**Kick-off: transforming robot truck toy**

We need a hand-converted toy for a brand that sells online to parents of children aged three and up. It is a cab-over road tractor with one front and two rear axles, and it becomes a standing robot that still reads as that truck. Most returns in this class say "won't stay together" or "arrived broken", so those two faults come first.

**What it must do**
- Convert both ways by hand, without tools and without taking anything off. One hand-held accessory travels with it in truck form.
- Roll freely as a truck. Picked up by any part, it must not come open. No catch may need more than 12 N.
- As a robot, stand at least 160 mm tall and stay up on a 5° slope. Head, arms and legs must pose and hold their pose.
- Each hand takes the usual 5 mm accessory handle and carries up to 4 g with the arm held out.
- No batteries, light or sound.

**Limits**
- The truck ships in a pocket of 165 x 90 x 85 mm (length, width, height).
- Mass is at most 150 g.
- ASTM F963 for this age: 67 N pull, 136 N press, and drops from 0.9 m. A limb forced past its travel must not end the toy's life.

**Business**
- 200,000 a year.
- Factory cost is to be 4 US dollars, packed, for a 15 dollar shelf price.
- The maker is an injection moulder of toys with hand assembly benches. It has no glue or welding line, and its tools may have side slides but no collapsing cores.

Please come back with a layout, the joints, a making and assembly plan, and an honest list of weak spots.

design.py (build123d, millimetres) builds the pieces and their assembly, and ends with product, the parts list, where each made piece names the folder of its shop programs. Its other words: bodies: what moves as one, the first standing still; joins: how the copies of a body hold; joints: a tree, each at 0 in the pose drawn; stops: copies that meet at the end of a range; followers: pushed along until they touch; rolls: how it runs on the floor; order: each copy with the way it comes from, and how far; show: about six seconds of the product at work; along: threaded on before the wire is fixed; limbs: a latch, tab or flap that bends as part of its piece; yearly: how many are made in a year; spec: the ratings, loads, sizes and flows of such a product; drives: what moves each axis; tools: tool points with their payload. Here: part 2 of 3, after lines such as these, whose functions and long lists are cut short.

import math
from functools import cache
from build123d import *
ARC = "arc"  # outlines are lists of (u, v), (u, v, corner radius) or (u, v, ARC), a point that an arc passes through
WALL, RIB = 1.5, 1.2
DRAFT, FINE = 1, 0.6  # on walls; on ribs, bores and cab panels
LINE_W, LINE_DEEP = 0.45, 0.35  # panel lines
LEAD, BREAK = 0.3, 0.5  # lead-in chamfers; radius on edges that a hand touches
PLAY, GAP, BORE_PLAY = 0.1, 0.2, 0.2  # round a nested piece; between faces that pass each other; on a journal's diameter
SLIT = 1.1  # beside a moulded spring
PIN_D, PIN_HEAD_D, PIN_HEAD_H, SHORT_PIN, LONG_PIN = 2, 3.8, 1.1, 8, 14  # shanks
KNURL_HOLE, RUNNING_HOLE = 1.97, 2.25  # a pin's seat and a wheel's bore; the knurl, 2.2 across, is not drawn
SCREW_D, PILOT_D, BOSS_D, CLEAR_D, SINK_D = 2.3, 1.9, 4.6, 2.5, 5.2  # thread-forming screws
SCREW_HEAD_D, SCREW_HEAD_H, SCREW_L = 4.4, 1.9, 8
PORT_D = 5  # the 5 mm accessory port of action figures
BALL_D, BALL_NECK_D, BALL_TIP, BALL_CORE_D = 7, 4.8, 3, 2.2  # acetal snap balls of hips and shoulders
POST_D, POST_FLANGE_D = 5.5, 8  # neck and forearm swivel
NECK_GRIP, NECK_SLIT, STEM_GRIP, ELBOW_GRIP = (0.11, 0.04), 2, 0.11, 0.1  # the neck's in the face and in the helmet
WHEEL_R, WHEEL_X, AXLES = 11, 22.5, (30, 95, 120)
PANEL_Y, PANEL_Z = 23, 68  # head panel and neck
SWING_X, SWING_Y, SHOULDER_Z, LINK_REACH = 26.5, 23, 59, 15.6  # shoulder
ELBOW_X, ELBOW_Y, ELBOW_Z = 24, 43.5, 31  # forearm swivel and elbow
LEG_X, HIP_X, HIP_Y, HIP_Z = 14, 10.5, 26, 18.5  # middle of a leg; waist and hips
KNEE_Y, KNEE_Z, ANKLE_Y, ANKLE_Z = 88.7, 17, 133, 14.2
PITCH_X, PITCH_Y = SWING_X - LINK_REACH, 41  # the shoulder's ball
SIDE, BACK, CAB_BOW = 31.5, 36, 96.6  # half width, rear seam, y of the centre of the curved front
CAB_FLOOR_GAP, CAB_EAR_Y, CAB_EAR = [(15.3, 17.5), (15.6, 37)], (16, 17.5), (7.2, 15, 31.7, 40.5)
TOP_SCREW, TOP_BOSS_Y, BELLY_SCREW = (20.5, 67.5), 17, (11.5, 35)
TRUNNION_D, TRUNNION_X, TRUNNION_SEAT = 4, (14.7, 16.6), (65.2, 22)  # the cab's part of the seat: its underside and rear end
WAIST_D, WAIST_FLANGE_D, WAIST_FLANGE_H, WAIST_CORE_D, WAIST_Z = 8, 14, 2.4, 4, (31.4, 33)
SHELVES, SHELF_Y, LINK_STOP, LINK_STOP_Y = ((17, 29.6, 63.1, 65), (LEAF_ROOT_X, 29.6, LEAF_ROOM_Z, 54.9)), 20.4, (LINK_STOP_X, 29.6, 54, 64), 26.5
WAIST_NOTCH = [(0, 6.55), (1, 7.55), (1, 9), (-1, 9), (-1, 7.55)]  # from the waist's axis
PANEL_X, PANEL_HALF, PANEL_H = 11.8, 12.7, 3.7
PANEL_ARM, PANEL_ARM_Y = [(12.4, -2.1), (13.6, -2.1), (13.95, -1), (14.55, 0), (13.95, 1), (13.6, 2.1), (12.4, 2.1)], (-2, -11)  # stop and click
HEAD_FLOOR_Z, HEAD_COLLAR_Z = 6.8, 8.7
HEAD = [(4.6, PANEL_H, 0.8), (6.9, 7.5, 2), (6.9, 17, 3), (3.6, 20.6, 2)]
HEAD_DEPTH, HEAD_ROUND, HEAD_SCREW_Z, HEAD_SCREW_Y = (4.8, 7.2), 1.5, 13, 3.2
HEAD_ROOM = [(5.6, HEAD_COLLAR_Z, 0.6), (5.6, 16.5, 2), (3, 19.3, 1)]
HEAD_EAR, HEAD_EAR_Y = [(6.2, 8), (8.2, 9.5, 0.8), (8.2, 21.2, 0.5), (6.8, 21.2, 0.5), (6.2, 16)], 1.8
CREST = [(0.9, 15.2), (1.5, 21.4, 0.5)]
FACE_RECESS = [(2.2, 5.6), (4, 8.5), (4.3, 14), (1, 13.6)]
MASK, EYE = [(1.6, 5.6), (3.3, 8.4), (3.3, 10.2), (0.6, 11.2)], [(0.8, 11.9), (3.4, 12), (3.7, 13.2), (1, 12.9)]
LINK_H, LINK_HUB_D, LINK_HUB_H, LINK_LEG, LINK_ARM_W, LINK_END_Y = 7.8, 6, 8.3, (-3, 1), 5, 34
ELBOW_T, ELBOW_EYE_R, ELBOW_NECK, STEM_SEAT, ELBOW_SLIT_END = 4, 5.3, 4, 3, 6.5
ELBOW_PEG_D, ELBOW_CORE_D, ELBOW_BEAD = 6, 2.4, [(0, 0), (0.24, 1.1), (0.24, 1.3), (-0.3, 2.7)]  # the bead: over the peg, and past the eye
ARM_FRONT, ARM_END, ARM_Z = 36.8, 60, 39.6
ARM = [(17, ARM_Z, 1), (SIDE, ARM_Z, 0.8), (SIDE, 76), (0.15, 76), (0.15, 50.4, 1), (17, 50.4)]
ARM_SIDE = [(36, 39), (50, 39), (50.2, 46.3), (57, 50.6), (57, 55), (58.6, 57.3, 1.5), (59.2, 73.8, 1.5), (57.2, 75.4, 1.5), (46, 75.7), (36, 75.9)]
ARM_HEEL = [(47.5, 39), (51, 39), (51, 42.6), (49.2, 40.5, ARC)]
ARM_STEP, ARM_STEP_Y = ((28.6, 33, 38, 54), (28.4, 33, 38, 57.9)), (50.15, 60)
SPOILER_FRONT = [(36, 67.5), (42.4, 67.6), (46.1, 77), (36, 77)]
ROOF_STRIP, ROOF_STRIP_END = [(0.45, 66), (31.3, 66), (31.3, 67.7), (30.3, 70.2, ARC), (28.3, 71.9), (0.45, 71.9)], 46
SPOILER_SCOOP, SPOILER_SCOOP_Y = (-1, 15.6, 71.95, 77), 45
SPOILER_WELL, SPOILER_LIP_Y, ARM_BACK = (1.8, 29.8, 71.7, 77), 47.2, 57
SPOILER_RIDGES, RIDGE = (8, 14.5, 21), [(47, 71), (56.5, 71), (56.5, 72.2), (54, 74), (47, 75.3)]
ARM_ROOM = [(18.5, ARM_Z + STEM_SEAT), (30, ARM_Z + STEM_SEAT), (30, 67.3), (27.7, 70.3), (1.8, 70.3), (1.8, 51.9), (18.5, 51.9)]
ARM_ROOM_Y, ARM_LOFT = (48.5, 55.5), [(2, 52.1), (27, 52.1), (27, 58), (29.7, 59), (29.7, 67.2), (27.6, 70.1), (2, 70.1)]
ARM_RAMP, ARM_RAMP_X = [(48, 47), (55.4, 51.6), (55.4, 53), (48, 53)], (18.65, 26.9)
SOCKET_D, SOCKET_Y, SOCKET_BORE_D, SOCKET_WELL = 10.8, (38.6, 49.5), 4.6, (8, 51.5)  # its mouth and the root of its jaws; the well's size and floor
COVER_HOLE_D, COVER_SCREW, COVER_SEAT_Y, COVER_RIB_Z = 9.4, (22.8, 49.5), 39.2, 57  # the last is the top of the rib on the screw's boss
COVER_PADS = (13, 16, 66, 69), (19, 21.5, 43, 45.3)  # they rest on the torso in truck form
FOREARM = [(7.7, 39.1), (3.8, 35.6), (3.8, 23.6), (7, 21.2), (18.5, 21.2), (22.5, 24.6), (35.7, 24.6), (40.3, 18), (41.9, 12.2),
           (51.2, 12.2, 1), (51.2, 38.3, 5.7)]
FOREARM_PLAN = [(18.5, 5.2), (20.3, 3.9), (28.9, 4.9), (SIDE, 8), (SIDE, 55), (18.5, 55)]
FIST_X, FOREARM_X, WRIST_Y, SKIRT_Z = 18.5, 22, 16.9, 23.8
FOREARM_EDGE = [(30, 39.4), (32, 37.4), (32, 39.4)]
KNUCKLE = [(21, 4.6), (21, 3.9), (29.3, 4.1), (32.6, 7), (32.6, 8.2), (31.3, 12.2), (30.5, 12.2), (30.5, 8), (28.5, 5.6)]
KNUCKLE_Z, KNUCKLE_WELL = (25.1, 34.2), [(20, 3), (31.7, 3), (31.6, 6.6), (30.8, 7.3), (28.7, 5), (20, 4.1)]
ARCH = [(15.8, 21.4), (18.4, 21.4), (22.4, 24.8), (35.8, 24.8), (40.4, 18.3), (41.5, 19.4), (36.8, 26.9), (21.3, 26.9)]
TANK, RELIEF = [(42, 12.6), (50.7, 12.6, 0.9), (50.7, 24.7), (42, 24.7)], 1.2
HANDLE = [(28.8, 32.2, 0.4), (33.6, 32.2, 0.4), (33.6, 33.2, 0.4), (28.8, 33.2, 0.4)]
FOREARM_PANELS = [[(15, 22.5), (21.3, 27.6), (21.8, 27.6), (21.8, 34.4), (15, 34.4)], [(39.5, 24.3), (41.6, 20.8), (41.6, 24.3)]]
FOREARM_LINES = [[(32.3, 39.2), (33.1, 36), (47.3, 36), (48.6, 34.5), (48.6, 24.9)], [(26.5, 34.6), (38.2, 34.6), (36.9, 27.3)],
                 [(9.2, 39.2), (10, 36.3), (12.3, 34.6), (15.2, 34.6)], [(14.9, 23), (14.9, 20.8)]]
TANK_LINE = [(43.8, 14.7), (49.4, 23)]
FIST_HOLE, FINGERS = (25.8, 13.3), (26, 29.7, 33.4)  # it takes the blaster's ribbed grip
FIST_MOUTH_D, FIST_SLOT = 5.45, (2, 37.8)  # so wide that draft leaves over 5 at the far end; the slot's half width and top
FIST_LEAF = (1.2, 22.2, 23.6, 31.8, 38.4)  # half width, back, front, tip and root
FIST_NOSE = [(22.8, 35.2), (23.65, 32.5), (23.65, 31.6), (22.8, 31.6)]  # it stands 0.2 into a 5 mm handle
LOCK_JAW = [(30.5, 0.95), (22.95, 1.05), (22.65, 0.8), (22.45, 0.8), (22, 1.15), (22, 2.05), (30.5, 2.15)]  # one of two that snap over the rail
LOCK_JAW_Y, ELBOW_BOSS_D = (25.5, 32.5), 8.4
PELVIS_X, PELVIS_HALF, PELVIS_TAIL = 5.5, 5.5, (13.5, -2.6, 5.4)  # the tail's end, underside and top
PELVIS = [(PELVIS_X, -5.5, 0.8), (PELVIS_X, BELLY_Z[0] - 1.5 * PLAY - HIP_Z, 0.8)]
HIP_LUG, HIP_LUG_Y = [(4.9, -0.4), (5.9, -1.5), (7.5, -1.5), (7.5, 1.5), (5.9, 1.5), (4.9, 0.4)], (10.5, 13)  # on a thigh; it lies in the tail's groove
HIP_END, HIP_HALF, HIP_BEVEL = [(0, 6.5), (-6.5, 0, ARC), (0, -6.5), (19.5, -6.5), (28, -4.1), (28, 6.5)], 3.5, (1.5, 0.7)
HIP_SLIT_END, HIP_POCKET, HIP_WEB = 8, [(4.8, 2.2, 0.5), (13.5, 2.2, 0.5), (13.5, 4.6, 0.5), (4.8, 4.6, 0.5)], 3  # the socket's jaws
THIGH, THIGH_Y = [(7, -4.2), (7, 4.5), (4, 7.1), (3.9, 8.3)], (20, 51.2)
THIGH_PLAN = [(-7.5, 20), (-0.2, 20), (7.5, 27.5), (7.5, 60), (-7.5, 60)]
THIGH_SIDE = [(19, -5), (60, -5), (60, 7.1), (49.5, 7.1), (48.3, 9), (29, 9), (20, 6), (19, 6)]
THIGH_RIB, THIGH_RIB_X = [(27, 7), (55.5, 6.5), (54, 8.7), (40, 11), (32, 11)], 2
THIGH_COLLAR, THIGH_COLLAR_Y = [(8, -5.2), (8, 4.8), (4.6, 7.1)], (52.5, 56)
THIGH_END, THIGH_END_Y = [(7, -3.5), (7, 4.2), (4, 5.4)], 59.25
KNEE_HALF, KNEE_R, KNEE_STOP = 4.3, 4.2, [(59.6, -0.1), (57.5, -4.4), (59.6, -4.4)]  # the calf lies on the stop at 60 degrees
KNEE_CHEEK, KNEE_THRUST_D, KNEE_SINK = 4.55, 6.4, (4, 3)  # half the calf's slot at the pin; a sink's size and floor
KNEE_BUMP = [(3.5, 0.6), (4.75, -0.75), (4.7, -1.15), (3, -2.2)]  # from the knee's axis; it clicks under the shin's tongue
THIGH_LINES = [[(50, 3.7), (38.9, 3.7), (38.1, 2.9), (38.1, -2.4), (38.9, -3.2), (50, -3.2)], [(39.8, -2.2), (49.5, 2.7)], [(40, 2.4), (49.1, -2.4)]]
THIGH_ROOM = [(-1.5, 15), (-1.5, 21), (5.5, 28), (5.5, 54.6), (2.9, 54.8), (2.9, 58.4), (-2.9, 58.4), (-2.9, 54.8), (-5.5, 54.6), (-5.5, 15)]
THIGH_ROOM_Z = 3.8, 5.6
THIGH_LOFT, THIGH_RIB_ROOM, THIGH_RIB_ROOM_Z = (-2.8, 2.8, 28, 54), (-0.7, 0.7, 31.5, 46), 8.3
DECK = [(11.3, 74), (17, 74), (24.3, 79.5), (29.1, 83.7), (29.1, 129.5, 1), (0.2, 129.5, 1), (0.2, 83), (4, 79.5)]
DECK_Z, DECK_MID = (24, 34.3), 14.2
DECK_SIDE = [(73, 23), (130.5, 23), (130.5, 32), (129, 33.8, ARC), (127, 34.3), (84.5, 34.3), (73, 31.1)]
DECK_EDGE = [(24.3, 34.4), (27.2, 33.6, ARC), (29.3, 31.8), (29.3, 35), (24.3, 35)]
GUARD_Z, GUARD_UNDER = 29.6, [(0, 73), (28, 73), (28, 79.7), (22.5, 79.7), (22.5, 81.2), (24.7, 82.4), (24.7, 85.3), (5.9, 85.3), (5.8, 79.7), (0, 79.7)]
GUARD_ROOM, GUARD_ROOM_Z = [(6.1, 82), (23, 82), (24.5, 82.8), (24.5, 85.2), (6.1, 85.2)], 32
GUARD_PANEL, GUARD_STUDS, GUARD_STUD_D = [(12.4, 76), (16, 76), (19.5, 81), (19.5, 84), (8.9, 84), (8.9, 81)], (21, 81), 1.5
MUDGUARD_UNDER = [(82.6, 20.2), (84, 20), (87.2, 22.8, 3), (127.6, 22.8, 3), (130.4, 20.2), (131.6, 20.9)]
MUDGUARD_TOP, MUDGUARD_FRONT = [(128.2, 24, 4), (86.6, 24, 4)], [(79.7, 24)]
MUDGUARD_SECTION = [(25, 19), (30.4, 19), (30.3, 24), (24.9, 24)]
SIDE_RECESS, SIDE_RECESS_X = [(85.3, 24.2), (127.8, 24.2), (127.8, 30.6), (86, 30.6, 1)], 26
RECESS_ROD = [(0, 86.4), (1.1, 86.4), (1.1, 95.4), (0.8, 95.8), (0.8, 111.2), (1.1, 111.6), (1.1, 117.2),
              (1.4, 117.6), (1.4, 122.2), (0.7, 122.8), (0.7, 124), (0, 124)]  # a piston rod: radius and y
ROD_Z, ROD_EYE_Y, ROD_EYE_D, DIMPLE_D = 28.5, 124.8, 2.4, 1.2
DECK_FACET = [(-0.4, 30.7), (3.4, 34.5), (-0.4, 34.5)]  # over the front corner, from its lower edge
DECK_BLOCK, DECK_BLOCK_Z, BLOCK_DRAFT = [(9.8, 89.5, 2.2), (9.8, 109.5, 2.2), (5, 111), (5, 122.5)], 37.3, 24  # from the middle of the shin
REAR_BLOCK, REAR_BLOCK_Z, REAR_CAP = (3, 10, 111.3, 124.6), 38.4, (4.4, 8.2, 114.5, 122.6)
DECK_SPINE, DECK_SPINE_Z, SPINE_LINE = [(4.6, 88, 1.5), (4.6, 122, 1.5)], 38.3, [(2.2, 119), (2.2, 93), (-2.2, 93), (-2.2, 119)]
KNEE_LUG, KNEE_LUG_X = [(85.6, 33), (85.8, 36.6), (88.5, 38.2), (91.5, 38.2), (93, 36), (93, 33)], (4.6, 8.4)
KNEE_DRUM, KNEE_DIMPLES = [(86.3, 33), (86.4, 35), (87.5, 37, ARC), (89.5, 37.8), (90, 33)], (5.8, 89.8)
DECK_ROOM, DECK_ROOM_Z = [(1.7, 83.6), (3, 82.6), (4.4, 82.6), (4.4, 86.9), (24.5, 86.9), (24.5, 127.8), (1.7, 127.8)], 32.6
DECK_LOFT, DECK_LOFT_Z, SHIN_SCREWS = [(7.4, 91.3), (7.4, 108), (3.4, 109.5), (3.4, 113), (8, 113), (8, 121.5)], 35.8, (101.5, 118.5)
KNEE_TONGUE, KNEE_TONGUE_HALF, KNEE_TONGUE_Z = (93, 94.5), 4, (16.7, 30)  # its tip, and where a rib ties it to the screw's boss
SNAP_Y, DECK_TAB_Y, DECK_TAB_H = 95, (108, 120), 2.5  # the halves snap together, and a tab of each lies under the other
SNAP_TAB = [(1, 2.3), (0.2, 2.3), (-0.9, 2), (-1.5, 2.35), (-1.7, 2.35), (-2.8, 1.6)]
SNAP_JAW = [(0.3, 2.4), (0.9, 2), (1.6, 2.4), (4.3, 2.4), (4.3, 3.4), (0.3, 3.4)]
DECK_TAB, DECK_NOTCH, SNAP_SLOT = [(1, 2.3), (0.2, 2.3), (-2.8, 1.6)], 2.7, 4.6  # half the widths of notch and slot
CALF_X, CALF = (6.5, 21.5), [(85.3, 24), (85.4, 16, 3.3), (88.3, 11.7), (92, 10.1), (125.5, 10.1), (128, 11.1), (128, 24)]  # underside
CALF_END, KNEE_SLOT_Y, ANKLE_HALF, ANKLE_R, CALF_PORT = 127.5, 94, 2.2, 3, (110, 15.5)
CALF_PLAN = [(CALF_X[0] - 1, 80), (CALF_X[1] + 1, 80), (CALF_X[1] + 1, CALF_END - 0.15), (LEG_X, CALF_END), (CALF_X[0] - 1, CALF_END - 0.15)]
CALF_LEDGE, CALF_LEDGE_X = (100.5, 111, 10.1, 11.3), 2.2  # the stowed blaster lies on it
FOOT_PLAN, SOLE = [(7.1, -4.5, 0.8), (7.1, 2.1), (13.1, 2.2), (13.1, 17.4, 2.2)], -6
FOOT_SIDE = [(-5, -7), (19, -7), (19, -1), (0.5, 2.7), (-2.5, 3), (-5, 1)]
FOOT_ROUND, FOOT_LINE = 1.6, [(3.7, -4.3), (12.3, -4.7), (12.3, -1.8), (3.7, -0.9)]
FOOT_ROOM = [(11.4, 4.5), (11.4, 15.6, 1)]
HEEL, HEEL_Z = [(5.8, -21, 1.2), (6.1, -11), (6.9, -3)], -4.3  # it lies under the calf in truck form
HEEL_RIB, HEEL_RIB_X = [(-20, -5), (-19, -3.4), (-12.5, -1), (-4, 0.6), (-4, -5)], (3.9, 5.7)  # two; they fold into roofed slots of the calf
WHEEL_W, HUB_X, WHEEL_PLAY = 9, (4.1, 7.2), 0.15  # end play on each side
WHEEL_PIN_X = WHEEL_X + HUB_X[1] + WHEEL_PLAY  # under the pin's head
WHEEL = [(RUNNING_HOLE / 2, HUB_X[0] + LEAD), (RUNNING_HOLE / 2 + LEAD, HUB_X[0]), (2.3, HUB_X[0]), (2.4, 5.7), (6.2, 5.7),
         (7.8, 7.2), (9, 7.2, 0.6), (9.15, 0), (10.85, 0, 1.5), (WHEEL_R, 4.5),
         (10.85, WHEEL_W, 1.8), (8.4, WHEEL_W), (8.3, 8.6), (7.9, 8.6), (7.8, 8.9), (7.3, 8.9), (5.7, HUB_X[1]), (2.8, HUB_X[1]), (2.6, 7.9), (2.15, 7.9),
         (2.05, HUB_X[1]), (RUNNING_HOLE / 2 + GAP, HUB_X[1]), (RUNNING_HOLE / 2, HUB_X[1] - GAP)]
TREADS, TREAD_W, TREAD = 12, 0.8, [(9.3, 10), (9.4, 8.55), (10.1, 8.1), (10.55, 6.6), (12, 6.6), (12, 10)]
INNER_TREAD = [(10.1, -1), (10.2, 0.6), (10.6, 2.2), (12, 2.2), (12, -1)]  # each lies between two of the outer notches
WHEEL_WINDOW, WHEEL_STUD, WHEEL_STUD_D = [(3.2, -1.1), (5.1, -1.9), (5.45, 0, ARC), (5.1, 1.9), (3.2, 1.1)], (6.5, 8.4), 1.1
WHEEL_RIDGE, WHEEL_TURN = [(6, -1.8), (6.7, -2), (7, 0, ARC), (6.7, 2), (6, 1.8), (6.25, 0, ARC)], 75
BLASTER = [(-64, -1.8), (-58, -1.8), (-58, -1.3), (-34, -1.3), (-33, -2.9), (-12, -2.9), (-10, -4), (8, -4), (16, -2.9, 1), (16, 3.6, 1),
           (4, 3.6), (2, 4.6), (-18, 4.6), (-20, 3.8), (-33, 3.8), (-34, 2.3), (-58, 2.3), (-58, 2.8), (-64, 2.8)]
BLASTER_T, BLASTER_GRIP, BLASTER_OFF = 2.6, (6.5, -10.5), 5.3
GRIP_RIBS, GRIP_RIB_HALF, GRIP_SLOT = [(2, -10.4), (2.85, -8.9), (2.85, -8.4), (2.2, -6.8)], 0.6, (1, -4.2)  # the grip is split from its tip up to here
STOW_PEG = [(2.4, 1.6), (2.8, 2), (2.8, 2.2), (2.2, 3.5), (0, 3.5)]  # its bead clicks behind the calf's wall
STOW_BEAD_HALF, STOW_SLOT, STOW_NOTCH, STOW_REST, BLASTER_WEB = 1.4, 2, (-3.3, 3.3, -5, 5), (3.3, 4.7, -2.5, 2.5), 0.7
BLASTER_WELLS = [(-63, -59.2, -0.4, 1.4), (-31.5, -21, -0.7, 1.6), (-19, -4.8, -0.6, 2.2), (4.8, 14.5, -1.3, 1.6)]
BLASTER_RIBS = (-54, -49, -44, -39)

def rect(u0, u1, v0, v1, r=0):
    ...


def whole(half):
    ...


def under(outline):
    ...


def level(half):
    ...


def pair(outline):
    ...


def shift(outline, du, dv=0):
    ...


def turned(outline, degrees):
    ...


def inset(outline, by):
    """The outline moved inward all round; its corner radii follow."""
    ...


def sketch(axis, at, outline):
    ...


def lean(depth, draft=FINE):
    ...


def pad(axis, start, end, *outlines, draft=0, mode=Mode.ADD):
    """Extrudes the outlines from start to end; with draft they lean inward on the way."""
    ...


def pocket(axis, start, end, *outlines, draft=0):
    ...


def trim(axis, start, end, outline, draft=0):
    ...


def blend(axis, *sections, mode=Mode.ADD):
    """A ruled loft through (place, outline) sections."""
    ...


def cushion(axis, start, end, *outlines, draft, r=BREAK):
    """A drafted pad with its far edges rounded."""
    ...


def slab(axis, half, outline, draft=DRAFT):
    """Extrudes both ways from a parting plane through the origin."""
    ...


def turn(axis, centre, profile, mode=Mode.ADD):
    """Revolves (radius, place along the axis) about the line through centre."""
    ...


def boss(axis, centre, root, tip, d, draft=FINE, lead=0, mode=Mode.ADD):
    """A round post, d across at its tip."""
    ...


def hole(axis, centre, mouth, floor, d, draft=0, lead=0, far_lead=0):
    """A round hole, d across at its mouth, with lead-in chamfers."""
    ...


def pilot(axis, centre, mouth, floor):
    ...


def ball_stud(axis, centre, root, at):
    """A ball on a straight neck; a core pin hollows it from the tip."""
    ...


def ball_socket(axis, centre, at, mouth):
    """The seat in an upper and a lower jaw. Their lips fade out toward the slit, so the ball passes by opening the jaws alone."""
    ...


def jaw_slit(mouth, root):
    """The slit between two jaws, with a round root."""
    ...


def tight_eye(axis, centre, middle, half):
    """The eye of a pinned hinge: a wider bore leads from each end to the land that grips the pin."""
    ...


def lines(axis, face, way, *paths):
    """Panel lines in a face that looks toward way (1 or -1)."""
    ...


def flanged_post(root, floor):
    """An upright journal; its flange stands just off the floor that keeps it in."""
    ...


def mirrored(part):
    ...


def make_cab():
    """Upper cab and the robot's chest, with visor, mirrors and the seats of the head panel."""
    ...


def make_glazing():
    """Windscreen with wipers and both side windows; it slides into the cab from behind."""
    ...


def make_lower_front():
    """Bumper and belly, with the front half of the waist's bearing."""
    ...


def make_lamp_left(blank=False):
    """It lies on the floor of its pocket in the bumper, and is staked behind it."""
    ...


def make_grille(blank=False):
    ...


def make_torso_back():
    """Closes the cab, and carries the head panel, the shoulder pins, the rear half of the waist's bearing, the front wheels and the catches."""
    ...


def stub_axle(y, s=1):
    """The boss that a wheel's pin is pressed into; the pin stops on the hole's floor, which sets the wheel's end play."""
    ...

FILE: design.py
# Head
@cache
def make_head_panel():
    """The roof hatch; half a turn brings up the head, which stands on its underside."""
    outline = rect(-PANEL_X, PANEL_X, -PANEL_H, PANEL_H, 0.3)
    with BuildPart() as panel:
        slab("y", PANEL_HALF, outline, FINE)
        side, root = PANEL_ARM[0][0] - SLIT, PANEL_ARM_Y[0]
        for s in (1, -1):
            pocket("y", s * PANEL_HALF, s * WALL / 2, *pair(rect(RIB / 2, side - RIB, WALL - PANEL_H, PANEL_H - WALL)), draft=FINE)
            boss("x", (0, 0), s * (side - 0.5), s * TRUNNION_X[1], TRUNNION_D, 0, LEAD)
        # two arms meet the roof at both ends of the half turn, and click into a groove there
        pocket("y", -PANEL_HALF, root, *pair(rect(side, PANEL_X + 1, WALL - PANEL_H, PANEL_H - WALL)), draft=FINE)
        pad("y", 0, root, *pair([(side - 0.5, PANEL_ARM[0][1]), *PANEL_ARM[1:-1], (side - 0.5, PANEL_ARM[-1][1])]))
        pad("y", *PANEL_ARM_Y, *pair(PANEL_ARM), draft=FINE)
        # the neck is split, and the two ears of its flange spring against the collar in the head
        flanged_post(1 - PANEL_H, -HEAD_FLOOR_Z)
        pocket("z", -HEAD_FLOOR_Z, -HEAD_COLLAR_Z, *(rect(-5, 5, s * POST_D / 2, s * 5) for s in (1, -1)))
        pocket("y", -5, 5, rect(-NECK_SLIT / 2, NECK_SLIT / 2, -HEAD_COLLAR_Z - 1, -PANEL_H - PLAY, 0.8))
    return panel.part


def head_half(way, grip):
    """The shell that face and helmet share, toward -y or +y."""
    side, depth = HEAD_DEPTH
    outline = whole(HEAD)
    blend("y", (0, outline), (way * side, inset(outline, lean(side, DRAFT))), (way * (depth - 0.8), inset(outline, HEAD_ROUND / 2)),
          (way * depth, inset(outline, HEAD_ROUND)))
    pad("y", 0, way * HEAD_EAR_Y, *pair(HEAD_EAR), draft=3)
    pad("y", 0, way * (depth + 0.4), whole(CREST), draft=2)
    pocket("y", 0, way * (side + 0.6), whole(HEAD_ROOM), draft=2)
    hole("z", (0, 0), PANEL_H - 1, HEAD_FLOOR_Z, POST_D + BORE_PLAY)
    hole("z", (0, 0), HEAD_COLLAR_Z + 0.5, HEAD_FLOOR_Z, POST_FLANGE_D - 2 * grip)


@cache
def make_face():
    depth = HEAD_DEPTH[1]
    with BuildPart() as face:
        head_half(-1, NECK_GRIP[0])
        pocket("y", -depth - 1, -depth + 0.8, whole(FACE_RECESS))
        pad("y", -depth + 1, -depth - 0.2, whole(MASK), draft=15)
        pad("y", -depth + 1, -depth + 0.4, *pair(EYE))
        boss("y", (0, HEAD_SCREW_Z), -depth + 1.5, 0, BOSS_D)
        pilot("y", (0, HEAD_SCREW_Z), 0, HEAD_SCREW_Y - SCREW_L - 0.6)
    return face.part


@cache
def make_helmet():
    depth = HEAD_DEPTH[1]
    with BuildPart() as helmet:
        head_half(1, NECK_GRIP[1])
        boss("y", (0, HEAD_SCREW_Z), depth - 1, 0, SINK_D + 1.8)
        hole("y", (0, HEAD_SCREW_Z), depth + 1, HEAD_SCREW_Y, SINK_D, FINE)
        hole("y", (0, HEAD_SCREW_Z), 0, HEAD_SCREW_Y, CLEAR_D)
    return helmet.part


# Arms
@cache
def make_shoulder_link():
    """A gooseneck: it pivots inside the cab and leaves through its back."""
    (front, back), near, far = LINK_LEG, LINK_ARM_W / 2 - LINK_REACH, -LINK_ARM_W / 2 - LINK_REACH
    h, hub, r, end = LINK_H / 2, LINK_HUB_H / 2, LINK_HUB_D / 2, LINK_END_Y - SWING_Y
    with BuildPart() as link:
        slab("z", h, [(0, front), (0, back), (near, back, 0.8), (near, end), (far, end), (far, front, 2.5)])
        turn("z", (0, 0), [(0, -hub), (r - BREAK, -hub), (r - lean(h, 2), GAP - h), (r, 0), (r - lean(h, 2), h - GAP), (r - BREAK, hub), (0, hub)])
        ball_stud("y", (-LINK_REACH, 0), end, PITCH_Y - SWING_Y)
        for s in (1, -1):
            pocket("z", s * h, s * 1, rect(far + RIB, near - RIB, back + 1, end - 2, 0.5), draft=DRAFT)
        tight_eye("z", (0, 0), 0, hub)
    return link.part


def spoiler_scoops(mode=Mode.SUBTRACT):
    pad("x", -2, 34, SPOILER_FRONT, mode=mode)
    pad("y", ARM_FRONT - 1, SPOILER_SCOOP_Y, rect(*SPOILER_SCOOP), mode=mode)


def stem_slot(gap):
    r, y = (POST_D + BORE_PLAY) / 2, ELBOW_Y - BORE_PLAY / 2
    return [(ELBOW_X - r - 0.2 + gap, ARM_FRONT), (ELBOW_X + r + 0.2 - gap, ARM_FRONT), (ELBOW_X + r - gap, y), (ELBOW_X, y + r - gap, ARC), (ELBOW_X - r + gap, y)]


@cache
def make_upper_arm_left():
    """The cab's rear corner with half of the spoiler."""
    pitch, (mouth, root) = (PITCH_X, SHOULDER_Z), SOCKET_Y
    with BuildPart() as arm:
        pad("y", ARM_FRONT, ARM_END, ARM, draft=FINE)
        trim("x", -1, 33, ARM_SIDE)
        pocket("x", 16, 33, ARM_HEEL)
        blend("y", *((y, rect(*step)) for y, step in zip(ARM_STEP_Y, ARM_STEP)), mode=Mode.SUBTRACT)
        spoiler_scoops()
        fillet(arm.edges().filter_by(lambda e: e.center().X > SIDE - 1 and e.center().Z > ARM_STEP[1][3] and e.center().Y > ROOF_STRIP_END), BREAK)
        pad("y", ROOF_STRIP_END, ARM_FRONT, ROOF_STRIP, draft=FINE)
        pocket("y", SPOILER_LIP_Y, ARM_END, rect(*SPOILER_WELL), draft=-FINE)
        pocket("y", ARM_BACK, ARM_END, rect(SPOILER_WELL[0] - lean(12), SPOILER_WELL[1] + lean(12), 50, 73))
        with BuildPart(mode=Mode.PRIVATE) as ridges:
            pad("y", SPOILER_LIP_Y - 0.2, ARM_END, *(rect(x - 1, x + 1, 70, 77) for x in SPOILER_RIDGES), draft=DRAFT)
            trim("x", 0, SIDE, RIDGE)
        add(ridges.part)
        pocket("y", ARM_FRONT, ARM_ROOM_Y[0], ARM_ROOM, draft=FINE)
        pocket("y", ARM_ROOM_Y[0] - 1, ARM_ROOM_Y[1], ARM_LOFT, draft=FINE)
        with BuildPart(mode=Mode.PRIVATE) as ramp:
            pad("x", *ARM_RAMP_X, ARM_RAMP)
            trim("y", ARM_ROOM_Y[0] - 1, ARM_ROOM_Y[1], rect(*ARM_RAMP_X, 45, 55), FINE)
        add(ramp.part, mode=Mode.SUBTRACT)
        # the socket of the shoulder's ball: a slit tube, from which the arm pops off if it is forced
        boss("y", pitch, ARM_BACK - 1, mouth, SOCKET_D)
        pad("y", ARM_BACK - 1, root + 1, rect(PITCH_X - 1, PITCH_X + 1, ARM[4][1] + 0.8, SHOULDER_Z), draft=FINE)
        hole("y", pitch, ARM_BACK + 1, SOCKET_WELL[1], SOCKET_WELL[0], DRAFT)
        hole("y", pitch, PITCH_Y, SOCKET_WELL[1], SOCKET_BORE_D, FINE)
        ball_socket("y", pitch, PITCH_Y, mouth)
        pocket("x", PITCH_X - SOCKET_D / 2 - 1, PITCH_X + SOCKET_D / 2 + 1, shift(jaw_slit(mouth, root), 0, SHOULDER_Z))
        # seat of the elbow link's stem, and the boss for the cover
        pocket("z", ARM_Z - 1, ARM_Z + STEM_SEAT + 1, stem_slot(0))
        with BuildPart(mode=Mode.PRIVATE) as post:
            boss("y", COVER_SCREW, ARM_BACK - 1, COVER_SEAT_Y + WALL, BOSS_D)
            pad("y", ARM_BACK - 1, COVER_SEAT_Y + WALL, rect(COVER_SCREW[0] - WALL / 2, COVER_SCREW[0] + WALL / 2, COVER_SCREW[1], COVER_RIB_Z), draft=FINE)
            trim("x", 0, SIDE, shift(ARM_SIDE, -0.7))
        add(post.part)
        pilot("y", COVER_SCREW, COVER_SEAT_Y + WALL, ARM_ROOM_Y[0] + 1)
    return arm.part


@cache
def make_arm_cover_left():
    """Closes the upper arm; its screw draws the tongue against the elbow link's stem, which brakes the swivel."""
    with BuildPart() as cover:
        pad("y", ARM_FRONT, ARM_FRONT + WALL, inset(ARM_ROOM, PLAY + 0.05))
        with BuildPart(mode=Mode.PRIVATE) as tongue:
            pad("z", ARM_Z, ARM_Z + STEM_SEAT + 1, stem_slot(PLAY))
            trim("y", ARM_FRONT, ELBOW_Y - 2, rect(0, SIDE, ARM_Z + 0.05, ARM_Z + STEM_SEAT), FINE)
        add(tongue.part)
        pad("y", ARM_FRONT, COVER_SEAT_Y, rect(ELBOW_X - POST_D / 2, ELBOW_X + POST_D / 2, ARM_Z + 1, COVER_SCREW[1]))
        hole("z", (ELBOW_X, ELBOW_Y + STEM_GRIP), ARM_Z - 1, ARM_Z + STEM_SEAT + 1, POST_D)
        hole("y", (PITCH_X, SHOULDER_Z), ARM_FRONT, ARM_FRONT + WALL, COVER_HOLE_D, lead=LEAD)
        boss("y", COVER_SCREW, ARM_FRONT + 1, COVER_SEAT_Y + WALL, SINK_D + 2.2)
        hole("y", COVER_SCREW, ARM_FRONT, COVER_SEAT_Y, SINK_D)
        hole("y", COVER_SCREW, COVER_SEAT_Y, COVER_SEAT_Y + WALL, CLEAR_D)
        pad("y", ARM_FRONT, BACK + PLAY / 2, *(rect(*rest, 0.5) for rest in COVER_PADS))
    return cover.part


@cache
def make_elbow_link():
    """A flanged stem for the forearm's swivel, over the slit eye that snaps onto the elbow's peg and grips it."""
    top = ARM_Z - ELBOW_Z
    with BuildPart() as link:
        neck = [(ELBOW_NECK, math.sqrt(ELBOW_EYE_R ** 2 - ELBOW_NECK ** 2)), (ELBOW_NECK, top + PLAY / 2)]
        pad("x", -ELBOW_T / 2, ELBOW_T / 2, whole(neck) + [(0, -ELBOW_EYE_R, ARC)])
        flanged_post(top + PLAY / 2, top + STEM_SEAT)
        r, half = ELBOW_PEG_D / 2, ELBOW_T / 2
        for s in (1, -1):
            with BuildPart(mode=Mode.PRIVATE) as bore:
                turn("x", (-s * ELBOW_GRIP, 0), level([(r, half - LEAD), (r + LEAD, half), (0, half)]))
                trim("x", -half, half, rect(0, s * ELBOW_PEG_D, -ELBOW_PEG_D, ELBOW_PEG_D))
            add(bore.part, mode=Mode.SUBTRACT)
        pocket("x", -half, half, turned(jaw_slit(-ELBOW_EYE_R, ELBOW_SLIT_END), 90))
    return link.part


def forearm_steps(mode=Mode.SUBTRACT):
    """The steps in the forearm's rim, and the slot whose ends stop the elbow."""
    pad("x", FIST_X - 1, FOREARM_X, rect(WRIST_Y, 55, 5, 45), draft=DRAFT, mode=mode)
    pad("x", FIST_X - 1, ELBOW_X, rect(30, 55, 5, SKIRT_Z), mode=mode)
    stop = ELBOW_NECK + PLAY
    pad("x", ELBOW_X + ELBOW_T / 2 + 2 * GAP, FIST_X - 1, rect(ELBOW_Y - stop, 55, ELBOW_Z - stop, 45), draft=-FINE, mode=mode)


def forearm_room(wall):
    with BuildPart() as room:
        pad("x", FIST_X - 0.01, SIDE - wall, inset(FOREARM, wall), draft=FINE)
        trim("z", 0, 45, [(10, 3.4 + wall), (28.9 - wall / 2, 4.9 + wall), (SIDE - wall, 8 + wall / 2), (SIDE - wall, 55), (10, 55)])
    return room.part


@cache
def make_forearm_left():
    """The cab's lower side, with wheel arch and tank; its front is the fist."""
    eye, (fx, fy), r = ELBOW_X + ELBOW_T / 2 + PLAY, FIST_HOLE, PORT_D / 2 + RIB
    with BuildPart() as room:
        add(forearm_room(WALL))
        # the fist: wrist wall, curled fingers and the tube round the 5 mm hole
        pocket("x", FIST_X, SIDE, rect(WRIST_Y - RIB, WRIST_Y, 15, 45), draft=-FINE)
        pocket("x", FIST_X + 0.8, SIDE, *(rect(0, WRIST_Y - 1, z - 0.5, z + 0.5) for z in FINGERS), draft=-FINE)
        pocket("z", 15, 45, [(fx, fy - r), (SIDE, fy - r - 0.1), (SIDE, fy + r + 0.1), (fx, fy + r), (fx - r, fy, ARC)])
    with BuildPart() as forearm:
        pad("x", FIST_X, SIDE, FOREARM, draft=FINE)
        trim("z", 0, 45, FOREARM_PLAN)
        pocket("y", 0, 55, FOREARM_EDGE)
        pad("z", *KNUCKLE_Z, KNUCKLE)
        pocket("z", KNUCKLE_Z[0] + 1.4, KNUCKLE_Z[1] - 1.4, KNUCKLE_WELL)
        pocket("x", SIDE - LINE_DEEP, SIDE + 1, *FOREARM_PANELS)
        lines("x", SIDE, 1, *FOREARM_LINES)
        cushion("x", SIDE - 0.6, SIDE + RELIEF, ARCH, TANK, draft=12, r=LEAD)
        pad("x", SIDE - 0.1, SIDE + 0.6, HANDLE, draft=5)
        lines("x", SIDE + RELIEF, 1, TANK_LINE)
        add(room.part, mode=Mode.SUBTRACT)
        forearm_steps()
        for jaw in (LOCK_JAW, under(LOCK_JAW)):
            with BuildPart(mode=Mode.PRIVATE) as lock:
                pad("y", *LOCK_JAW_Y, shift(jaw, 0, ELBOW_Z))
                trim("x", SIDE, FIST_X, rect(*LOCK_JAW_Y, 20, 40), FINE)
            add(lock.part)
        # the elbow's peg, with a flared root and a bead over which the forearm pops off if it is forced
        peg, neck = ELBOW_PEG_D / 2, ELBOW_X - ELBOW_T / 2 + GAP
        taper = lean(eye - neck) / 2
        bead = [(peg - taper + over, neck - past) for over, past in ELBOW_BEAD]
        boss("x", (ELBOW_Y, ELBOW_Z), SIDE - 1, eye, ELBOW_BOSS_D)
        turn("x", (ELBOW_Y, ELBOW_Z), [(0, eye), (peg + LEAD, eye), (peg + taper, eye - LEAD), *bead, (0, bead[-1][1])])
        hole("x", (ELBOW_Y, ELBOW_Z), bead[-1][1], SIDE - WALL, ELBOW_CORE_D, FINE)
        # a leaf in the fist's open side presses the handle against the hole's outer wall
        pocket("x", FIST_X - 1, fx, rect(fy - FIST_SLOT[0], fy + FIST_SLOT[0], 20, FIST_SLOT[1]), draft=FINE)
        half, rear, front, tip, root = FIST_LEAF
        pad("x", front, rear, rect(fy - half, fy + half, tip, root), draft=FINE)
        hole("z", FIST_HOLE, FOREARM[0][1], 20, FIST_MOUTH_D, FINE, BREAK)
        pad("y", fy - half + GAP, fy + half - GAP, FIST_NOSE)
    return forearm.part


# Pelvis and legs
@cache
def make_pelvis():
    """The waist's post over both hip balls; its tail keys the closed legs in truck form."""
    r, flange, foot = WAIST_D / 2, WAIST_FLANGE_D / 2, WAIST_Z[1] + lean(WAIST_FLANGE_D / 2) + PLAY / 2 - HIP_Z
    (_, bottom, _), (_, top, _), (end, low, high) = *PELVIS, PELVIS_TAIL
    face, tail = inset(whole(PELVIS), lean(PELVIS_HALF)), PELVIS_X - lean(end)
    with BuildPart() as pelvis:
        blend("y", (-PELVIS_HALF, face), (0, whole(PELVIS)), (PELVIS_HALF, face), (end, whole([(tail, low, 0.8), (tail, high, 0.8)])))
        turn("z", (0, 0), [(0, top - 1), (r, top - 1), (r, foot), (flange, foot), (flange, foot + WAIST_FLANGE_H), (0, foot + WAIST_FLANGE_H)])
        pocket("z", foot, foot + WAIST_FLANGE_H, WAIST_NOTCH, under(WAIST_NOTCH))
        hole("z", (0, 0), foot + WAIST_FLANGE_H, top, WAIST_CORE_D + GAP, FINE)
        pocket("y", end, HIP_LUG_Y[0] - 1, *pair(inset(HIP_LUG, -PLAY / 2)))
        pocket("y", -PELVIS_HALF, -WALL / 2, *pair(rect(RIB / 2, PELVIS_X - 2, bottom + WALL, top - 2, 0.5)), draft=DRAFT)
        pocket("y", end, WALL / 2, *pair(rect(RIB / 2, PELVIS_X - 2, low + RIB, high - RIB, 0.5)), draft=FINE)
        for s in (1, -1):
            ball_stud("x", (0, 0), s * PELVIS_X, s * HIP_X)
            boss("x", (0, 0), s * (PELVIS_X - BREAK), s * (PELVIS_X + BREAK), BALL_NECK_D, 35)
    return pelvis.part


def thigh_rooms(mode=Mode.SUBTRACT):
    pad("z", -7, THIGH_ROOM_Z[0], THIGH_ROOM, draft=FINE, mode=mode)
    pad("z", THIGH_ROOM_Z[0], THIGH_ROOM_Z[1], rect(*THIGH_LOFT), draft=DRAFT, mode=mode)
    pad("z", THIGH_ROOM_Z[1], THIGH_RIB_ROOM_Z, rect(*THIGH_RIB_ROOM), draft=DRAFT, mode=mode)

@cache
def make_thigh_left():
    """A rail of the truck's frame; it is cranked inward to the socket that snaps onto the hip's ball."""
    y, z, ball = KNEE_Y - HIP_Y, KNEE_Z - HIP_Z, HIP_X - LEG_X
    inner, outer = ball - HIP_HALF, ball + HIP_HALF
    with BuildPart() as thigh:
        pad("y", *THIGH_Y, whole(THIGH))
        trim("z", -10, 12, THIGH_PLAN)
        trim("x", -10, 10, THIGH_SIDE)
        blend("x", (inner, HIP_END), (outer - HIP_BEVEL[0], inset(HIP_END, lean(2 * HIP_HALF))), (outer, inset(HIP_END, HIP_BEVEL[1])))
        blend("y", (THIGH_Y[1], whole(THIGH[:3])), *((at, whole(THIGH_COLLAR)) for at in THIGH_COLLAR_Y))
        pad("y", THIGH_COLLAR_Y[1], THIGH_END_Y, whole(THIGH_END), draft=DRAFT)
        pocket("x", -10, 10, KNEE_STOP)
        slab("x", THIGH_RIB_X, THIGH_RIB, 8)
        root = [(THIGH_COLLAR_Y[1], z + KNEE_R + 0.2), (THIGH_COLLAR_Y[1], THIGH_END[0][1] - 0.5)]
        pad("x", -KNEE_HALF, KNEE_HALF, root + [(y, z - KNEE_R), (y + KNEE_R, z, ARC), (y, z + KNEE_R)])
        thigh_rooms()
        for s in (1, -1):
            lines("x", s * THIGH[0][0], s, *THIGH_LINES)
            pocket("x", ball + s * (HIP_HALF + PLAY), ball + s * HIP_WEB / 2, HIP_POCKET, under(HIP_POCKET), draft=DRAFT)
            pocket("x", ball + s * HIP_HALF, ball, jaw_slit(HIP_END[1][0] - 1, HIP_SLIT_END), draft=FINE)
            boss("x", (y, z), s * (KNEE_HALF - 1), s * (KNEE_CHEEK - PLAY / 2), KNEE_THRUST_D, 0, GAP)
            hole("x", (y, z), s * KNEE_CHEEK, s * KNEE_SINK[1], KNEE_SINK[0], 5)
        ball_socket("x", (0, 0), ball, inner)
        hole("x", (0, 0), outer, ball, BALL_NECK_D, DRAFT)
        pad("y", *HIP_LUG_Y, shift(HIP_LUG, -LEG_X))
        pad("x", -KNEE_HALF, KNEE_HALF, shift(KNEE_BUMP, y, z))
        tight_eye("x", (y, z), 0, KNEE_SINK[1])
    return thigh.part


def deck_rooms(mode=Mode.SUBTRACT):
    pad("z", DECK_Z[0] - 1, GUARD_Z, GUARD_UNDER, draft=FINE, mode=mode)
    pad("z", GUARD_Z, GUARD_ROOM_Z, GUARD_ROOM, draft=DRAFT, mode=mode)
    pad("z", DECK_Z[0] - 5, DECK_ROOM_Z, DECK_ROOM, draft=FINE, mode=mode)
    pad("z", DECK_ROOM_Z - 1, DECK_LOFT_Z, shift(whole(DECK_LOFT), DECK_MID), draft=DRAFT, mode=mode)


@cache
def shin_form():
    """Half of the deck, with knee guard and mudguard, as on the left."""
    def both(outline):
        return [shift(o, DECK_MID) for o in pair(outline)]

    top = DECK_Z[1]
    with BuildPart() as shin:
        pad("z", DECK_Z[0], top + 1, DECK, draft=FINE)
        trim("x", -1, 31, DECK_SIDE)
        pocket("y", 70, 131, DECK_EDGE)
        fillet(shin.edges().filter_by(lambda e: e.center().Z > DECK_Z[0] + 1 and e.center().Y < DECK[3][1] + 0.5), BREAK)
        blend("x", *((x, shift(DECK_FACET, y)) for x, y in DECK[2:4]), mode=Mode.SUBTRACT)
        with BuildPart(mode=Mode.PRIVATE) as mudguard:
            pad("z", DECK_Z[0], DECK_Z[0] - 5, DECK, draft=-FINE)
            trim("x", 0, SIDE, MUDGUARD_FRONT + MUDGUARD_UNDER + [(MUDGUARD_UNDER[-1][0], DECK_Z[0])])
            pad("x", 0, SIDE, MUDGUARD_UNDER + MUDGUARD_TOP)
            trim("y", 75, 135, MUDGUARD_SECTION)
        add(mudguard.part)
        with BuildPart(mode=Mode.PRIVATE) as guard:
            pad("z", GUARD_Z + 1, top + 1, GUARD_PANEL)
            for s in (1, -1):
                boss("z", (DECK_MID + s * (GUARD_STUDS[0] - DECK_MID), GUARD_STUDS[1]), GUARD_Z + 1, top + 1, GUARD_STUD_D, 0)
            trim("x", -1, 31, shift(DECK_SIDE, 0, 0.5))
        add(guard.part)
        cushion("z", top - 0.1, DECK_BLOCK_Z, shift(whole(DECK_BLOCK), DECK_MID), draft=BLOCK_DRAFT)
        cushion("z", top - 0.1, REAR_BLOCK_Z, *both(rect(*REAR_BLOCK, 2.3)), draft=BLOCK_DRAFT - 4)
        cushion("z", REAR_BLOCK_Z - 0.5, REAR_BLOCK_Z + 0.6, *both(rect(*REAR_CAP, 1.2)), draft=BLOCK_DRAFT)
        cushion("z", top - 0.1, DECK_SPINE_Z, shift(whole(DECK_SPINE), DECK_MID), draft=12)
        lines("z", DECK_SPINE_Z, 1, shift(SPINE_LINE, DECK_MID))
        pad("x", DECK_MID - KNEE_LUG_X[0] - 0.5, DECK_MID + KNEE_LUG_X[0] + 0.5, KNEE_DRUM)
        with BuildPart(mode=Mode.PRIVATE) as lugs:
            pad("z", top - 2, top + 5, *both(rect(*KNEE_LUG_X, 80, 100)), draft=2)
            trim("x", 0, SIDE, KNEE_LUG)
        add(lugs.part)
        for s in (1, -1):
            hole("z", (DECK_MID + s * KNEE_DIMPLES[0], KNEE_DIMPLES[1]), KNEE_LUG[2][1], KNEE_LUG[2][1] - BREAK, DIMPLE_D, 5)
        # the long recess over the mudguard, with a piston rod in it
        pocket("x", SIDE, SIDE_RECESS_X, inset(SIDE_RECESS, -0.05), draft=DRAFT)
        turn("y", (SIDE_RECESS_X, ROD_Z), RECESS_ROD)
        boss("x", (ROD_EYE_Y, ROD_Z), SIDE_RECESS_X - 0.1, SIDE_RECESS_X + 1, ROD_EYE_D, 5)
        hole("x", (ROD_EYE_Y, ROD_Z), SIDE_RECESS_X + 1, SIDE_RECESS_X + BREAK, DIMPLE_D, 5)
        deck_rooms()
        # a rib across the rear boss stands on both walls of the calf, over the axle
        half, y = DECK_LOFT[-1][0] + GAP, SHIN_SCREWS[1]
        pad("z", DECK_Z[0], DECK_LOFT_Z + 0.5, rect(DECK_MID - half, DECK_MID + half, y - RIB / 2, y + RIB / 2), draft=-FINE)
        for y in SHIN_SCREWS:
            boss("z", (LEG_X, y), DECK_LOFT_Z + 0.5, DECK_Z[0] - 1, BOSS_D, lead=LEAD)
            pilot("z", (LEG_X, y), DECK_Z[0] - 1, DECK_LOFT_Z - 1)
        # the tongue that keeps the knee straight
        tip, tie = KNEE_TONGUE_Z
        pad("z", tip, DECK_LOFT_Z + 0.5, rect(LEG_X - KNEE_TONGUE_HALF, LEG_X + KNEE_TONGUE_HALF, *KNEE_TONGUE), draft=-FINE)
        pad("z", tie, DECK_LOFT_Z + 0.5, rect(LEG_X - RIB / 2, LEG_X + RIB / 2, KNEE_TONGUE[1] - 0.5, SHIN_SCREWS[0] - BOSS_D / 2 + 0.5), draft=-FINE)
    return shin.part


def deck_notch(y, mode=Mode.SUBTRACT):
    """The notch in the inner wall that the other half's tab lies in."""
    pad("z", DECK_Z[0], DECK_Z[0] + DECK_TAB_H + 1.5 * PLAY, rect(-WALL, 3, y - DECK_NOTCH, y + DECK_NOTCH), draft=FINE, mode=mode)


def snap_slot(mode=Mode.SUBTRACT):
    pad("z", DECK_Z[0], DECK_ROOM_Z, rect(-WALL, 3, SNAP_Y - SNAP_SLOT, SNAP_Y + SNAP_SLOT), draft=FINE, mode=mode)


def deck_tab(own, other):
    """A tab that goes under the other half's wall, and the notch for that half's tab."""
    pad("z", DECK_Z[0], DECK_Z[0] + DECK_TAB_H, shift(level(DECK_TAB), 0, own), draft=DRAFT)
    deck_notch(other)


@cache
def make_shin_left():
    """It has the beaded tab that joins the deck."""
    with BuildPart() as shin:
        add(shin_form())
        deck_tab(*DECK_TAB_Y)
        pad("z", DECK_Z[0], DECK_Z[0] + DECK_TAB_H, shift(level(SNAP_TAB), 0, SNAP_Y))
    return shin.part


@cache
def make_shin_right():
    """It has two jaws, hung from its roof, that snap over the left shin's tab."""
    with BuildPart() as shin:
        add(shin_form())
        deck_tab(*DECK_TAB_Y[::-1])
        snap_slot()
        pad("z", DECK_Z[0], DECK_ROOM_Z + 0.5, shift(SNAP_JAW, 0, SNAP_Y), shift(under(SNAP_JAW), 0, SNAP_Y), draft=-FINE)
    return mirrored(shin.part)


def knee_slot(mode=Mode.SUBTRACT):
    half = KNEE_CHEEK + lean(DECK_Z[0] + 1 - KNEE_Z + KNEE_THRUST_D / 2)
    pad("z", DECK_Z[0] + 1, 6, rect(LEG_X - half, LEG_X + half, 80, KNEE_SLOT_Y), draft=FINE, mode=mode)


def heel_slots(wall=0, mode=Mode.SUBTRACT):
    """Room in the calf's floor and end for the ribs of the folded heel, grown by wall."""
    x0, x1 = HEEL_RIB_X[0] - GAP - wall, HEEL_RIB_X[1] + GAP + wall
    for slot in pair(rect(x0, x1, ANKLE_Y + HEEL_RIB[0][0] - GAP - wall, CALF_END + 0.5)):
        with BuildPart(mode=Mode.PRIVATE) as way:
            pad("z", ANKLE_Z + HEEL_RIB[3][1] + GAP + wall, CALF[3][1] - 1, shift(slot, LEG_X), draft=-FINE)
            trim("x", 0, SIDE, shift(inset(HEEL_RIB, -GAP - PLAY - wall), ANKLE_Y, ANKLE_Z))
        add(way.part, mode=mode)


def calf_room(wall):
    with BuildPart() as room:
        pad("z", DECK_Z[0] + 0.01, CALF[3][1] + wall, rect(CALF_X[0] + wall, CALF_X[1] - wall, KNEE_SLOT_Y - 2, CALF_END - wall), draft=FINE)
        trim("x", 0, SIDE, inset([(p[0], p[1] + 5 * (p[1] == DECK_Z[0])) for p in CALF], wall))
        heel_slots(wall)  # their roofs tie the side walls, and so the rear axle, to the floor
    return room.part


@cache
def make_calf_left():
    """Under the shin: it carries the knee pin, two wheels and the ankle's eye."""
    (x0, x1), top, bottom = CALF_X, DECK_Z[0], CALF[3][1]
    with BuildPart() as calf:
        pad("x", x0, x1, CALF)
        trim("z", 0, 30, CALF_PLAN)
        add(calf_room(WALL), mode=Mode.SUBTRACT)
        knee_slot()
        heel_slots()
        pad("x", LEG_X - ANKLE_HALF, LEG_X + ANKLE_HALF, [(CALF_END - 1, ANKLE_Z + ANKLE_R), (CALF_END - 1, ANKLE_Z - ANKLE_R), (ANKLE_Y, ANKLE_Z - ANKLE_R),
                                                          (ANKLE_Y + ANKLE_R, ANKLE_Z, ARC), (ANKLE_Y, ANKLE_Z + ANKLE_R)])
        for y in SHIN_SCREWS:
            boss("z", (LEG_X, y), bottom + 1, top, SINK_D + 2)
            hole("z", (LEG_X, y), bottom, top - 1 - WALL, SINK_D + 0.1, FINE)
            hole("z", (LEG_X, y), top, top - 1, BOSS_D + 2 * PLAY)
            hole("z", (LEG_X, y), top - 1, top - 3, CLEAR_D)
        pad("x", x0, CALF_LEDGE_X, rect(*CALF_LEDGE), draft=FINE)
        hole("x", CALF_PORT, x0, x0 + 2, PORT_D, lead=LEAD)
        hole("x", (KNEE_Y, KNEE_Z), x0, x1, KNURL_HOLE, lead=LEAD)
        tight_eye("x", (ANKLE_Y, ANKLE_Z), LEG_X, ANKLE_HALF)
        for y in AXLES[1:]:
            stub_axle(y)
    return calf.part


def foot_room(wall=0):
    with BuildPart() as room:
        pad("z", SOLE, 3, inset(whole(FOOT_ROOM), wall), draft=DRAFT)
        trim("x", -15, 15, shift(FOOT_SIDE, 0, -WALL - wall))
    return room.part


@cache
def make_foot():
    hub = FOOT_PLAN[0][0]
    with BuildPart() as foot:
        pad("z", SOLE, 4, whole(FOOT_PLAN), draft=DRAFT)
        trim("x", -15, 15, FOOT_SIDE)
        instep = foot.faces().filter_by(lambda f: f.normal_at().Z > 0.9).sort_by(SortBy.AREA)[-1]
        fillet(instep.edges().filter_by(lambda e: e.center().Y > FOOT_PLAN[2][1] + 1), FOOT_ROUND)
        pad("z", SOLE, HEEL_Z, whole(HEEL), draft=DRAFT)
        with BuildPart(mode=Mode.PRIVATE) as ribs:
            pad("z", HEEL_Z - 1, 1, *pair(rect(*HEEL_RIB_X, HEEL[0][1], 0)), draft=FINE)
            trim("x", -hub, hub, HEEL_RIB)
        add(ribs.part)
        add(foot_room(), mode=Mode.SUBTRACT)
        # the slot's floor and end are the ankle's two stops
        pad("z", -ANKLE_R - PLAY, 4, rect(-ANKLE_HALF - PLAY, ANKLE_HALF + PLAY, -5, ANKLE_R + PLAY / 4), draft=-FINE, mode=Mode.SUBTRACT)
        for s in (1, -1):
            pocket("x", s * 14, s * (FOOT_PLAN[2][0] - 0.5), FOOT_LINE)
            pad("x", s * 12, s * (FOOT_PLAN[2][0] - 0.15), inset(FOOT_LINE, LINE_W))
            hole("x", (0, 0), s * hub, 0, KNURL_HOLE, lead=0.5)
    return foot.part


@cache
def make_wheel():
    with BuildPart() as wheel:
        turn("z", (0, 0), WHEEL)
        for outline, start in ((TREAD, 0), (INNER_TREAD, 180 / TREADS)):
            notch = extrude(sketch("y", -TREAD_W / 2, outline), TREAD_W, dir=(0, 1, 0), mode=Mode.PRIVATE)
            with PolarLocations(0, TREADS, start):
                add(notch, mode=Mode.SUBTRACT)
        for k in range(3):
            pocket("z", 5, WHEEL_W, turned(WHEEL_WINDOW, 120 * k))
            pad("z", HUB_X[1], WHEEL_STUD[1], turned(WHEEL_RIDGE, 120 * k + 60))
            boss("z", turned([(WHEEL_STUD[0], 0)], 120 * k)[0], HUB_X[1], WHEEL_STUD[1] + 0.2, WHEEL_STUD_D, 0, 0.2)
    return wheel.part


@cache
def make_blaster():
    """Held in a fist by its grip, or stowed between the calves by its side peg."""
    y, z = BLASTER_GRIP
    with BuildPart() as blaster:
        slab("x", BLASTER_T, BLASTER)
        boss("z", (0, y), -3, z, PORT_D - GAP, 0, LEAD)
        slab("x", GRIP_RIB_HALF, shift(whole(GRIP_RIBS), y), 3)
        pocket("x", -3, 3, rect(y - GRIP_SLOT[0] / 2, y + GRIP_SLOT[0] / 2, z - 1, GRIP_SLOT[1], 0.4))
        for s in (1, -1):
            pocket("x", s * 3, s * BLASTER_WEB, *(rect(*well, 0.5) for well in BLASTER_WELLS))
            pocket("x", s * 3, s * 2, *(rect(at - 1.6, at + 1.6, -2, 3) for at in BLASTER_RIBS))
        # the split stowing peg stands in a notch, so that its two fingers are long enough to spring
        pad("x", 1 - BLASTER_T, -BLASTER_OFF, *pair(rect(*STOW_REST)), draft=DRAFT)
        pocket("x", -BLASTER_OFF, -BLASTER_WEB, rect(*STOW_NOTCH))
        peg = [(r, -BLASTER_OFF - along) for r, along in STOW_PEG]
        turn("x", (0, 0), [(0, 0), (peg[0][0], 0), *peg])
        pocket("x", peg[-1][1], -BLASTER_WEB, rect(*STOW_NOTCH[:2], -STOW_SLOT / 2, STOW_SLOT / 2), draft=FINE)
        # the bead's sides are flat, since the fingers close only toward each other
        pocket("x", peg[-1][1], peg[0][1], *pair(rect(STOW_BEAD_HALF, PORT_D, -PORT_D, PORT_D)))
    return blaster.part


def make_lamp_right(blank=False):
    return mirrored(make_lamp_left(blank))


def make_upper_arm_right():
    return mirrored(make_upper_arm_left())


def make_arm_cover_right():
    return mirrored(make_arm_cover_left())


def make_forearm_right():
    return mirrored(make_forearm_left())


def make_thigh_right():
    return mirrored(make_thigh_left())


def make_calf_right():
    return mirrored(make_calf_left())


# Pins and screws: the origin is under the head, the shank points to -z
def pin_profile(length):
    r, head = PIN_D / 2, PIN_HEAD_D / 2
    return [(0, -length), (r - LEAD, -length), (r, LEAD - length), (r, 0), (head, 0), (head, PIN_HEAD_H / 2), (head - 0.5, PIN_HEAD_H - 0.15),
            (head - 1.2, PIN_HEAD_H), (0, PIN_HEAD_H)]


def make_pin(length):
    with BuildPart() as pin:
        turn("z", (0, 0), pin_profile(length))
    return pin.part


def make_short_pin():
    return make_pin(SHORT_PIN)


def make_long_pin():
    return make_pin(LONG_PIN)


def make_screw():
    r, head, top = SCREW_D / 2, SCREW_HEAD_D / 2, SCREW_HEAD_H
    with BuildPart() as screw:
        turn("z", (0, 0), [(0, -SCREW_L), (0.25, -SCREW_L), (r, 1.85 - SCREW_L), (r, 0), (head, 0), (head, 1.1), (1.45, top), (0, top)])
        pocket("z", top, top - 1, rect(-1.1, 1.1, -0.25, 0.25), rect(-0.25, 0.25, -1.1, 1.1))
    return screw.part


def facing(origin, way):
    """The place of a pin, screw or wheel whose head or outer face looks toward way."""
    return Plane(origin, z_dir=way, x_dir=(0, 1, 0) if way[0] else (1, 0, 0)).location


SIDES = (1, -1)  # left, right
HEAD_PLACE = Location((0, PANEL_Y, PANEL_Z), (180, 0, 0))

if __name__ == "__main__":
    link, elbow, foot, wheel = make_shoulder_link(), make_elbow_link(), make_foot(), make_wheel()
    short_pin, long_pin, screw = make_short_pin(), make_long_pin(), make_screw()
    assembly = Compound(children=[
        Location() * make_cab(),  # Cab-1
        Location() * make_glazing(),  # Glazing-1
        Location() * make_lower_front(),  # Lower front-1
        Location() * make_lamp_left(),  # Lamp left-1
        Location() * make_lamp_right(),  # Lamp right-1
        Location() * make_grille(),  # Grille-1
        Location() * make_torso_back(),  # Torso back-1
        Location((0, PANEL_Y, PANEL_Z)) * make_head_panel(),  # Head panel-1
        HEAD_PLACE * make_face(),  # Face-1
        HEAD_PLACE * make_helmet(),  # Helmet-1
        *[Location((s * SWING_X, SWING_Y, SHOULDER_Z), (0, 90 - 90 * s, 0)) * link for s in SIDES],  # Shoulder link
        Location() * make_upper_arm_left(),  # Upper arm left-1
        Location() * make_upper_arm_right(),  # Upper arm right-1
        Location() * make_arm_cover_left(),  # Arm cover left-1
        Location() * make_arm_cover_right(),  # Arm cover right-1
        *[Location((s * ELBOW_X, ELBOW_Y, ELBOW_Z)) * elbow for s in SIDES],  # Elbow link
        Location() * make_forearm_left(),  # Forearm left-1
        Location() * make_forearm_right(),  # Forearm right-1
        Location((0, HIP_Y, HIP_Z)) * make_pelvis(),  # Pelvis-1
        Location((LEG_X, HIP_Y, HIP_Z)) * make_thigh_left(),  # Thigh left-1
        Location((-LEG_X, HIP_Y, HIP_Z)) * make_thigh_right(),  # Thigh right-1
        Location() * make_shin_left(),  # Shin left-1
        Location() * make_shin_right(),  # Shin right-1
        Location() * make_calf_left(),  # Calf left-1
        Location() * make_calf_right(),  # Calf right-1
        *[Location((s * LEG_X, ANKLE_Y, ANKLE_Z)) * foot for s in SIDES],  # Foot
        *[facing((s * WHEEL_X, y, WHEEL_R), (s, 0, 0)) * Rot(0, 0, s * WHEEL_TURN) * wheel for y in AXLES for s in SIDES],  # Wheel
        Location((BLASTER_OFF - CALF_X[0], *CALF_PORT)) * make_blaster(),  # Blaster-1
        *[facing((s * WHEEL_PIN_X, y, WHEEL_R), (s, 0, 0)) * short_pin for y in AXLES for s in SIDES],  # Short pin
        *[facing((s * SWING_X, SWING_Y, SHELVES[0][3]), (0, 0, 1)) * long_pin for s in SIDES],  # Long pin
        *[facing((s * CALF_X[0], KNEE_Y, KNEE_Z), (-s, 0, 0)) * long_pin for s in SIDES],  # Long pin
        *[facing((s * (LEG_X - FOOT_PLAN[0][0]), ANKLE_Y, ANKLE_Z), (-s, 0, 0)) * long_pin for s in SIDES],  # Long pin
        *[facing((s * TOP_SCREW[0], TOP_BOSS_Y + WALL, TOP_SCREW[1]), (0, 1, 0)) * screw for s in SIDES],  # Screw
        *[facing((s * BELLY_SCREW[0], CAB_EAR_Y[1] + WALL, BELLY_SCREW[1]), (0, 1, 0)) * screw for s in SIDES],  # Screw
        *[facing((s * COVER_SCREW[0], COVER_SEAT_Y, COVER_SCREW[1]), (0, -1, 0)) * screw for s in SIDES],  # Screw
        *[facing((s * LEG_X, y, DECK_Z[0] - 1 - WALL), (0, 0, -1)) * screw for y in SHIN_SCREWS for s in SIDES],  # Screw
        facing((0, PANEL_Y - HEAD_SCREW_Y, PANEL_Z - HEAD_SCREW_Z), (0, -1, 0)) * screw,  # Screw-11
    ])

RED, BLUE, GREY, SILVER = "#e8260f plastic", "#1c1f96 plastic", "#6a6a6c plastic", "#b4babf plastic"


def moulded(name, finish, material="ABS", **more):
    return {name: {"folder": name.lower().replace(" ", "_"), "material": material, "finish": finish, **more}}


def hinge(name, on, moves, at, axis, **more):
    return {"name": name, "type": "hinge", "on": on, "moves": moves, "at": at, "axis": axis, **more}
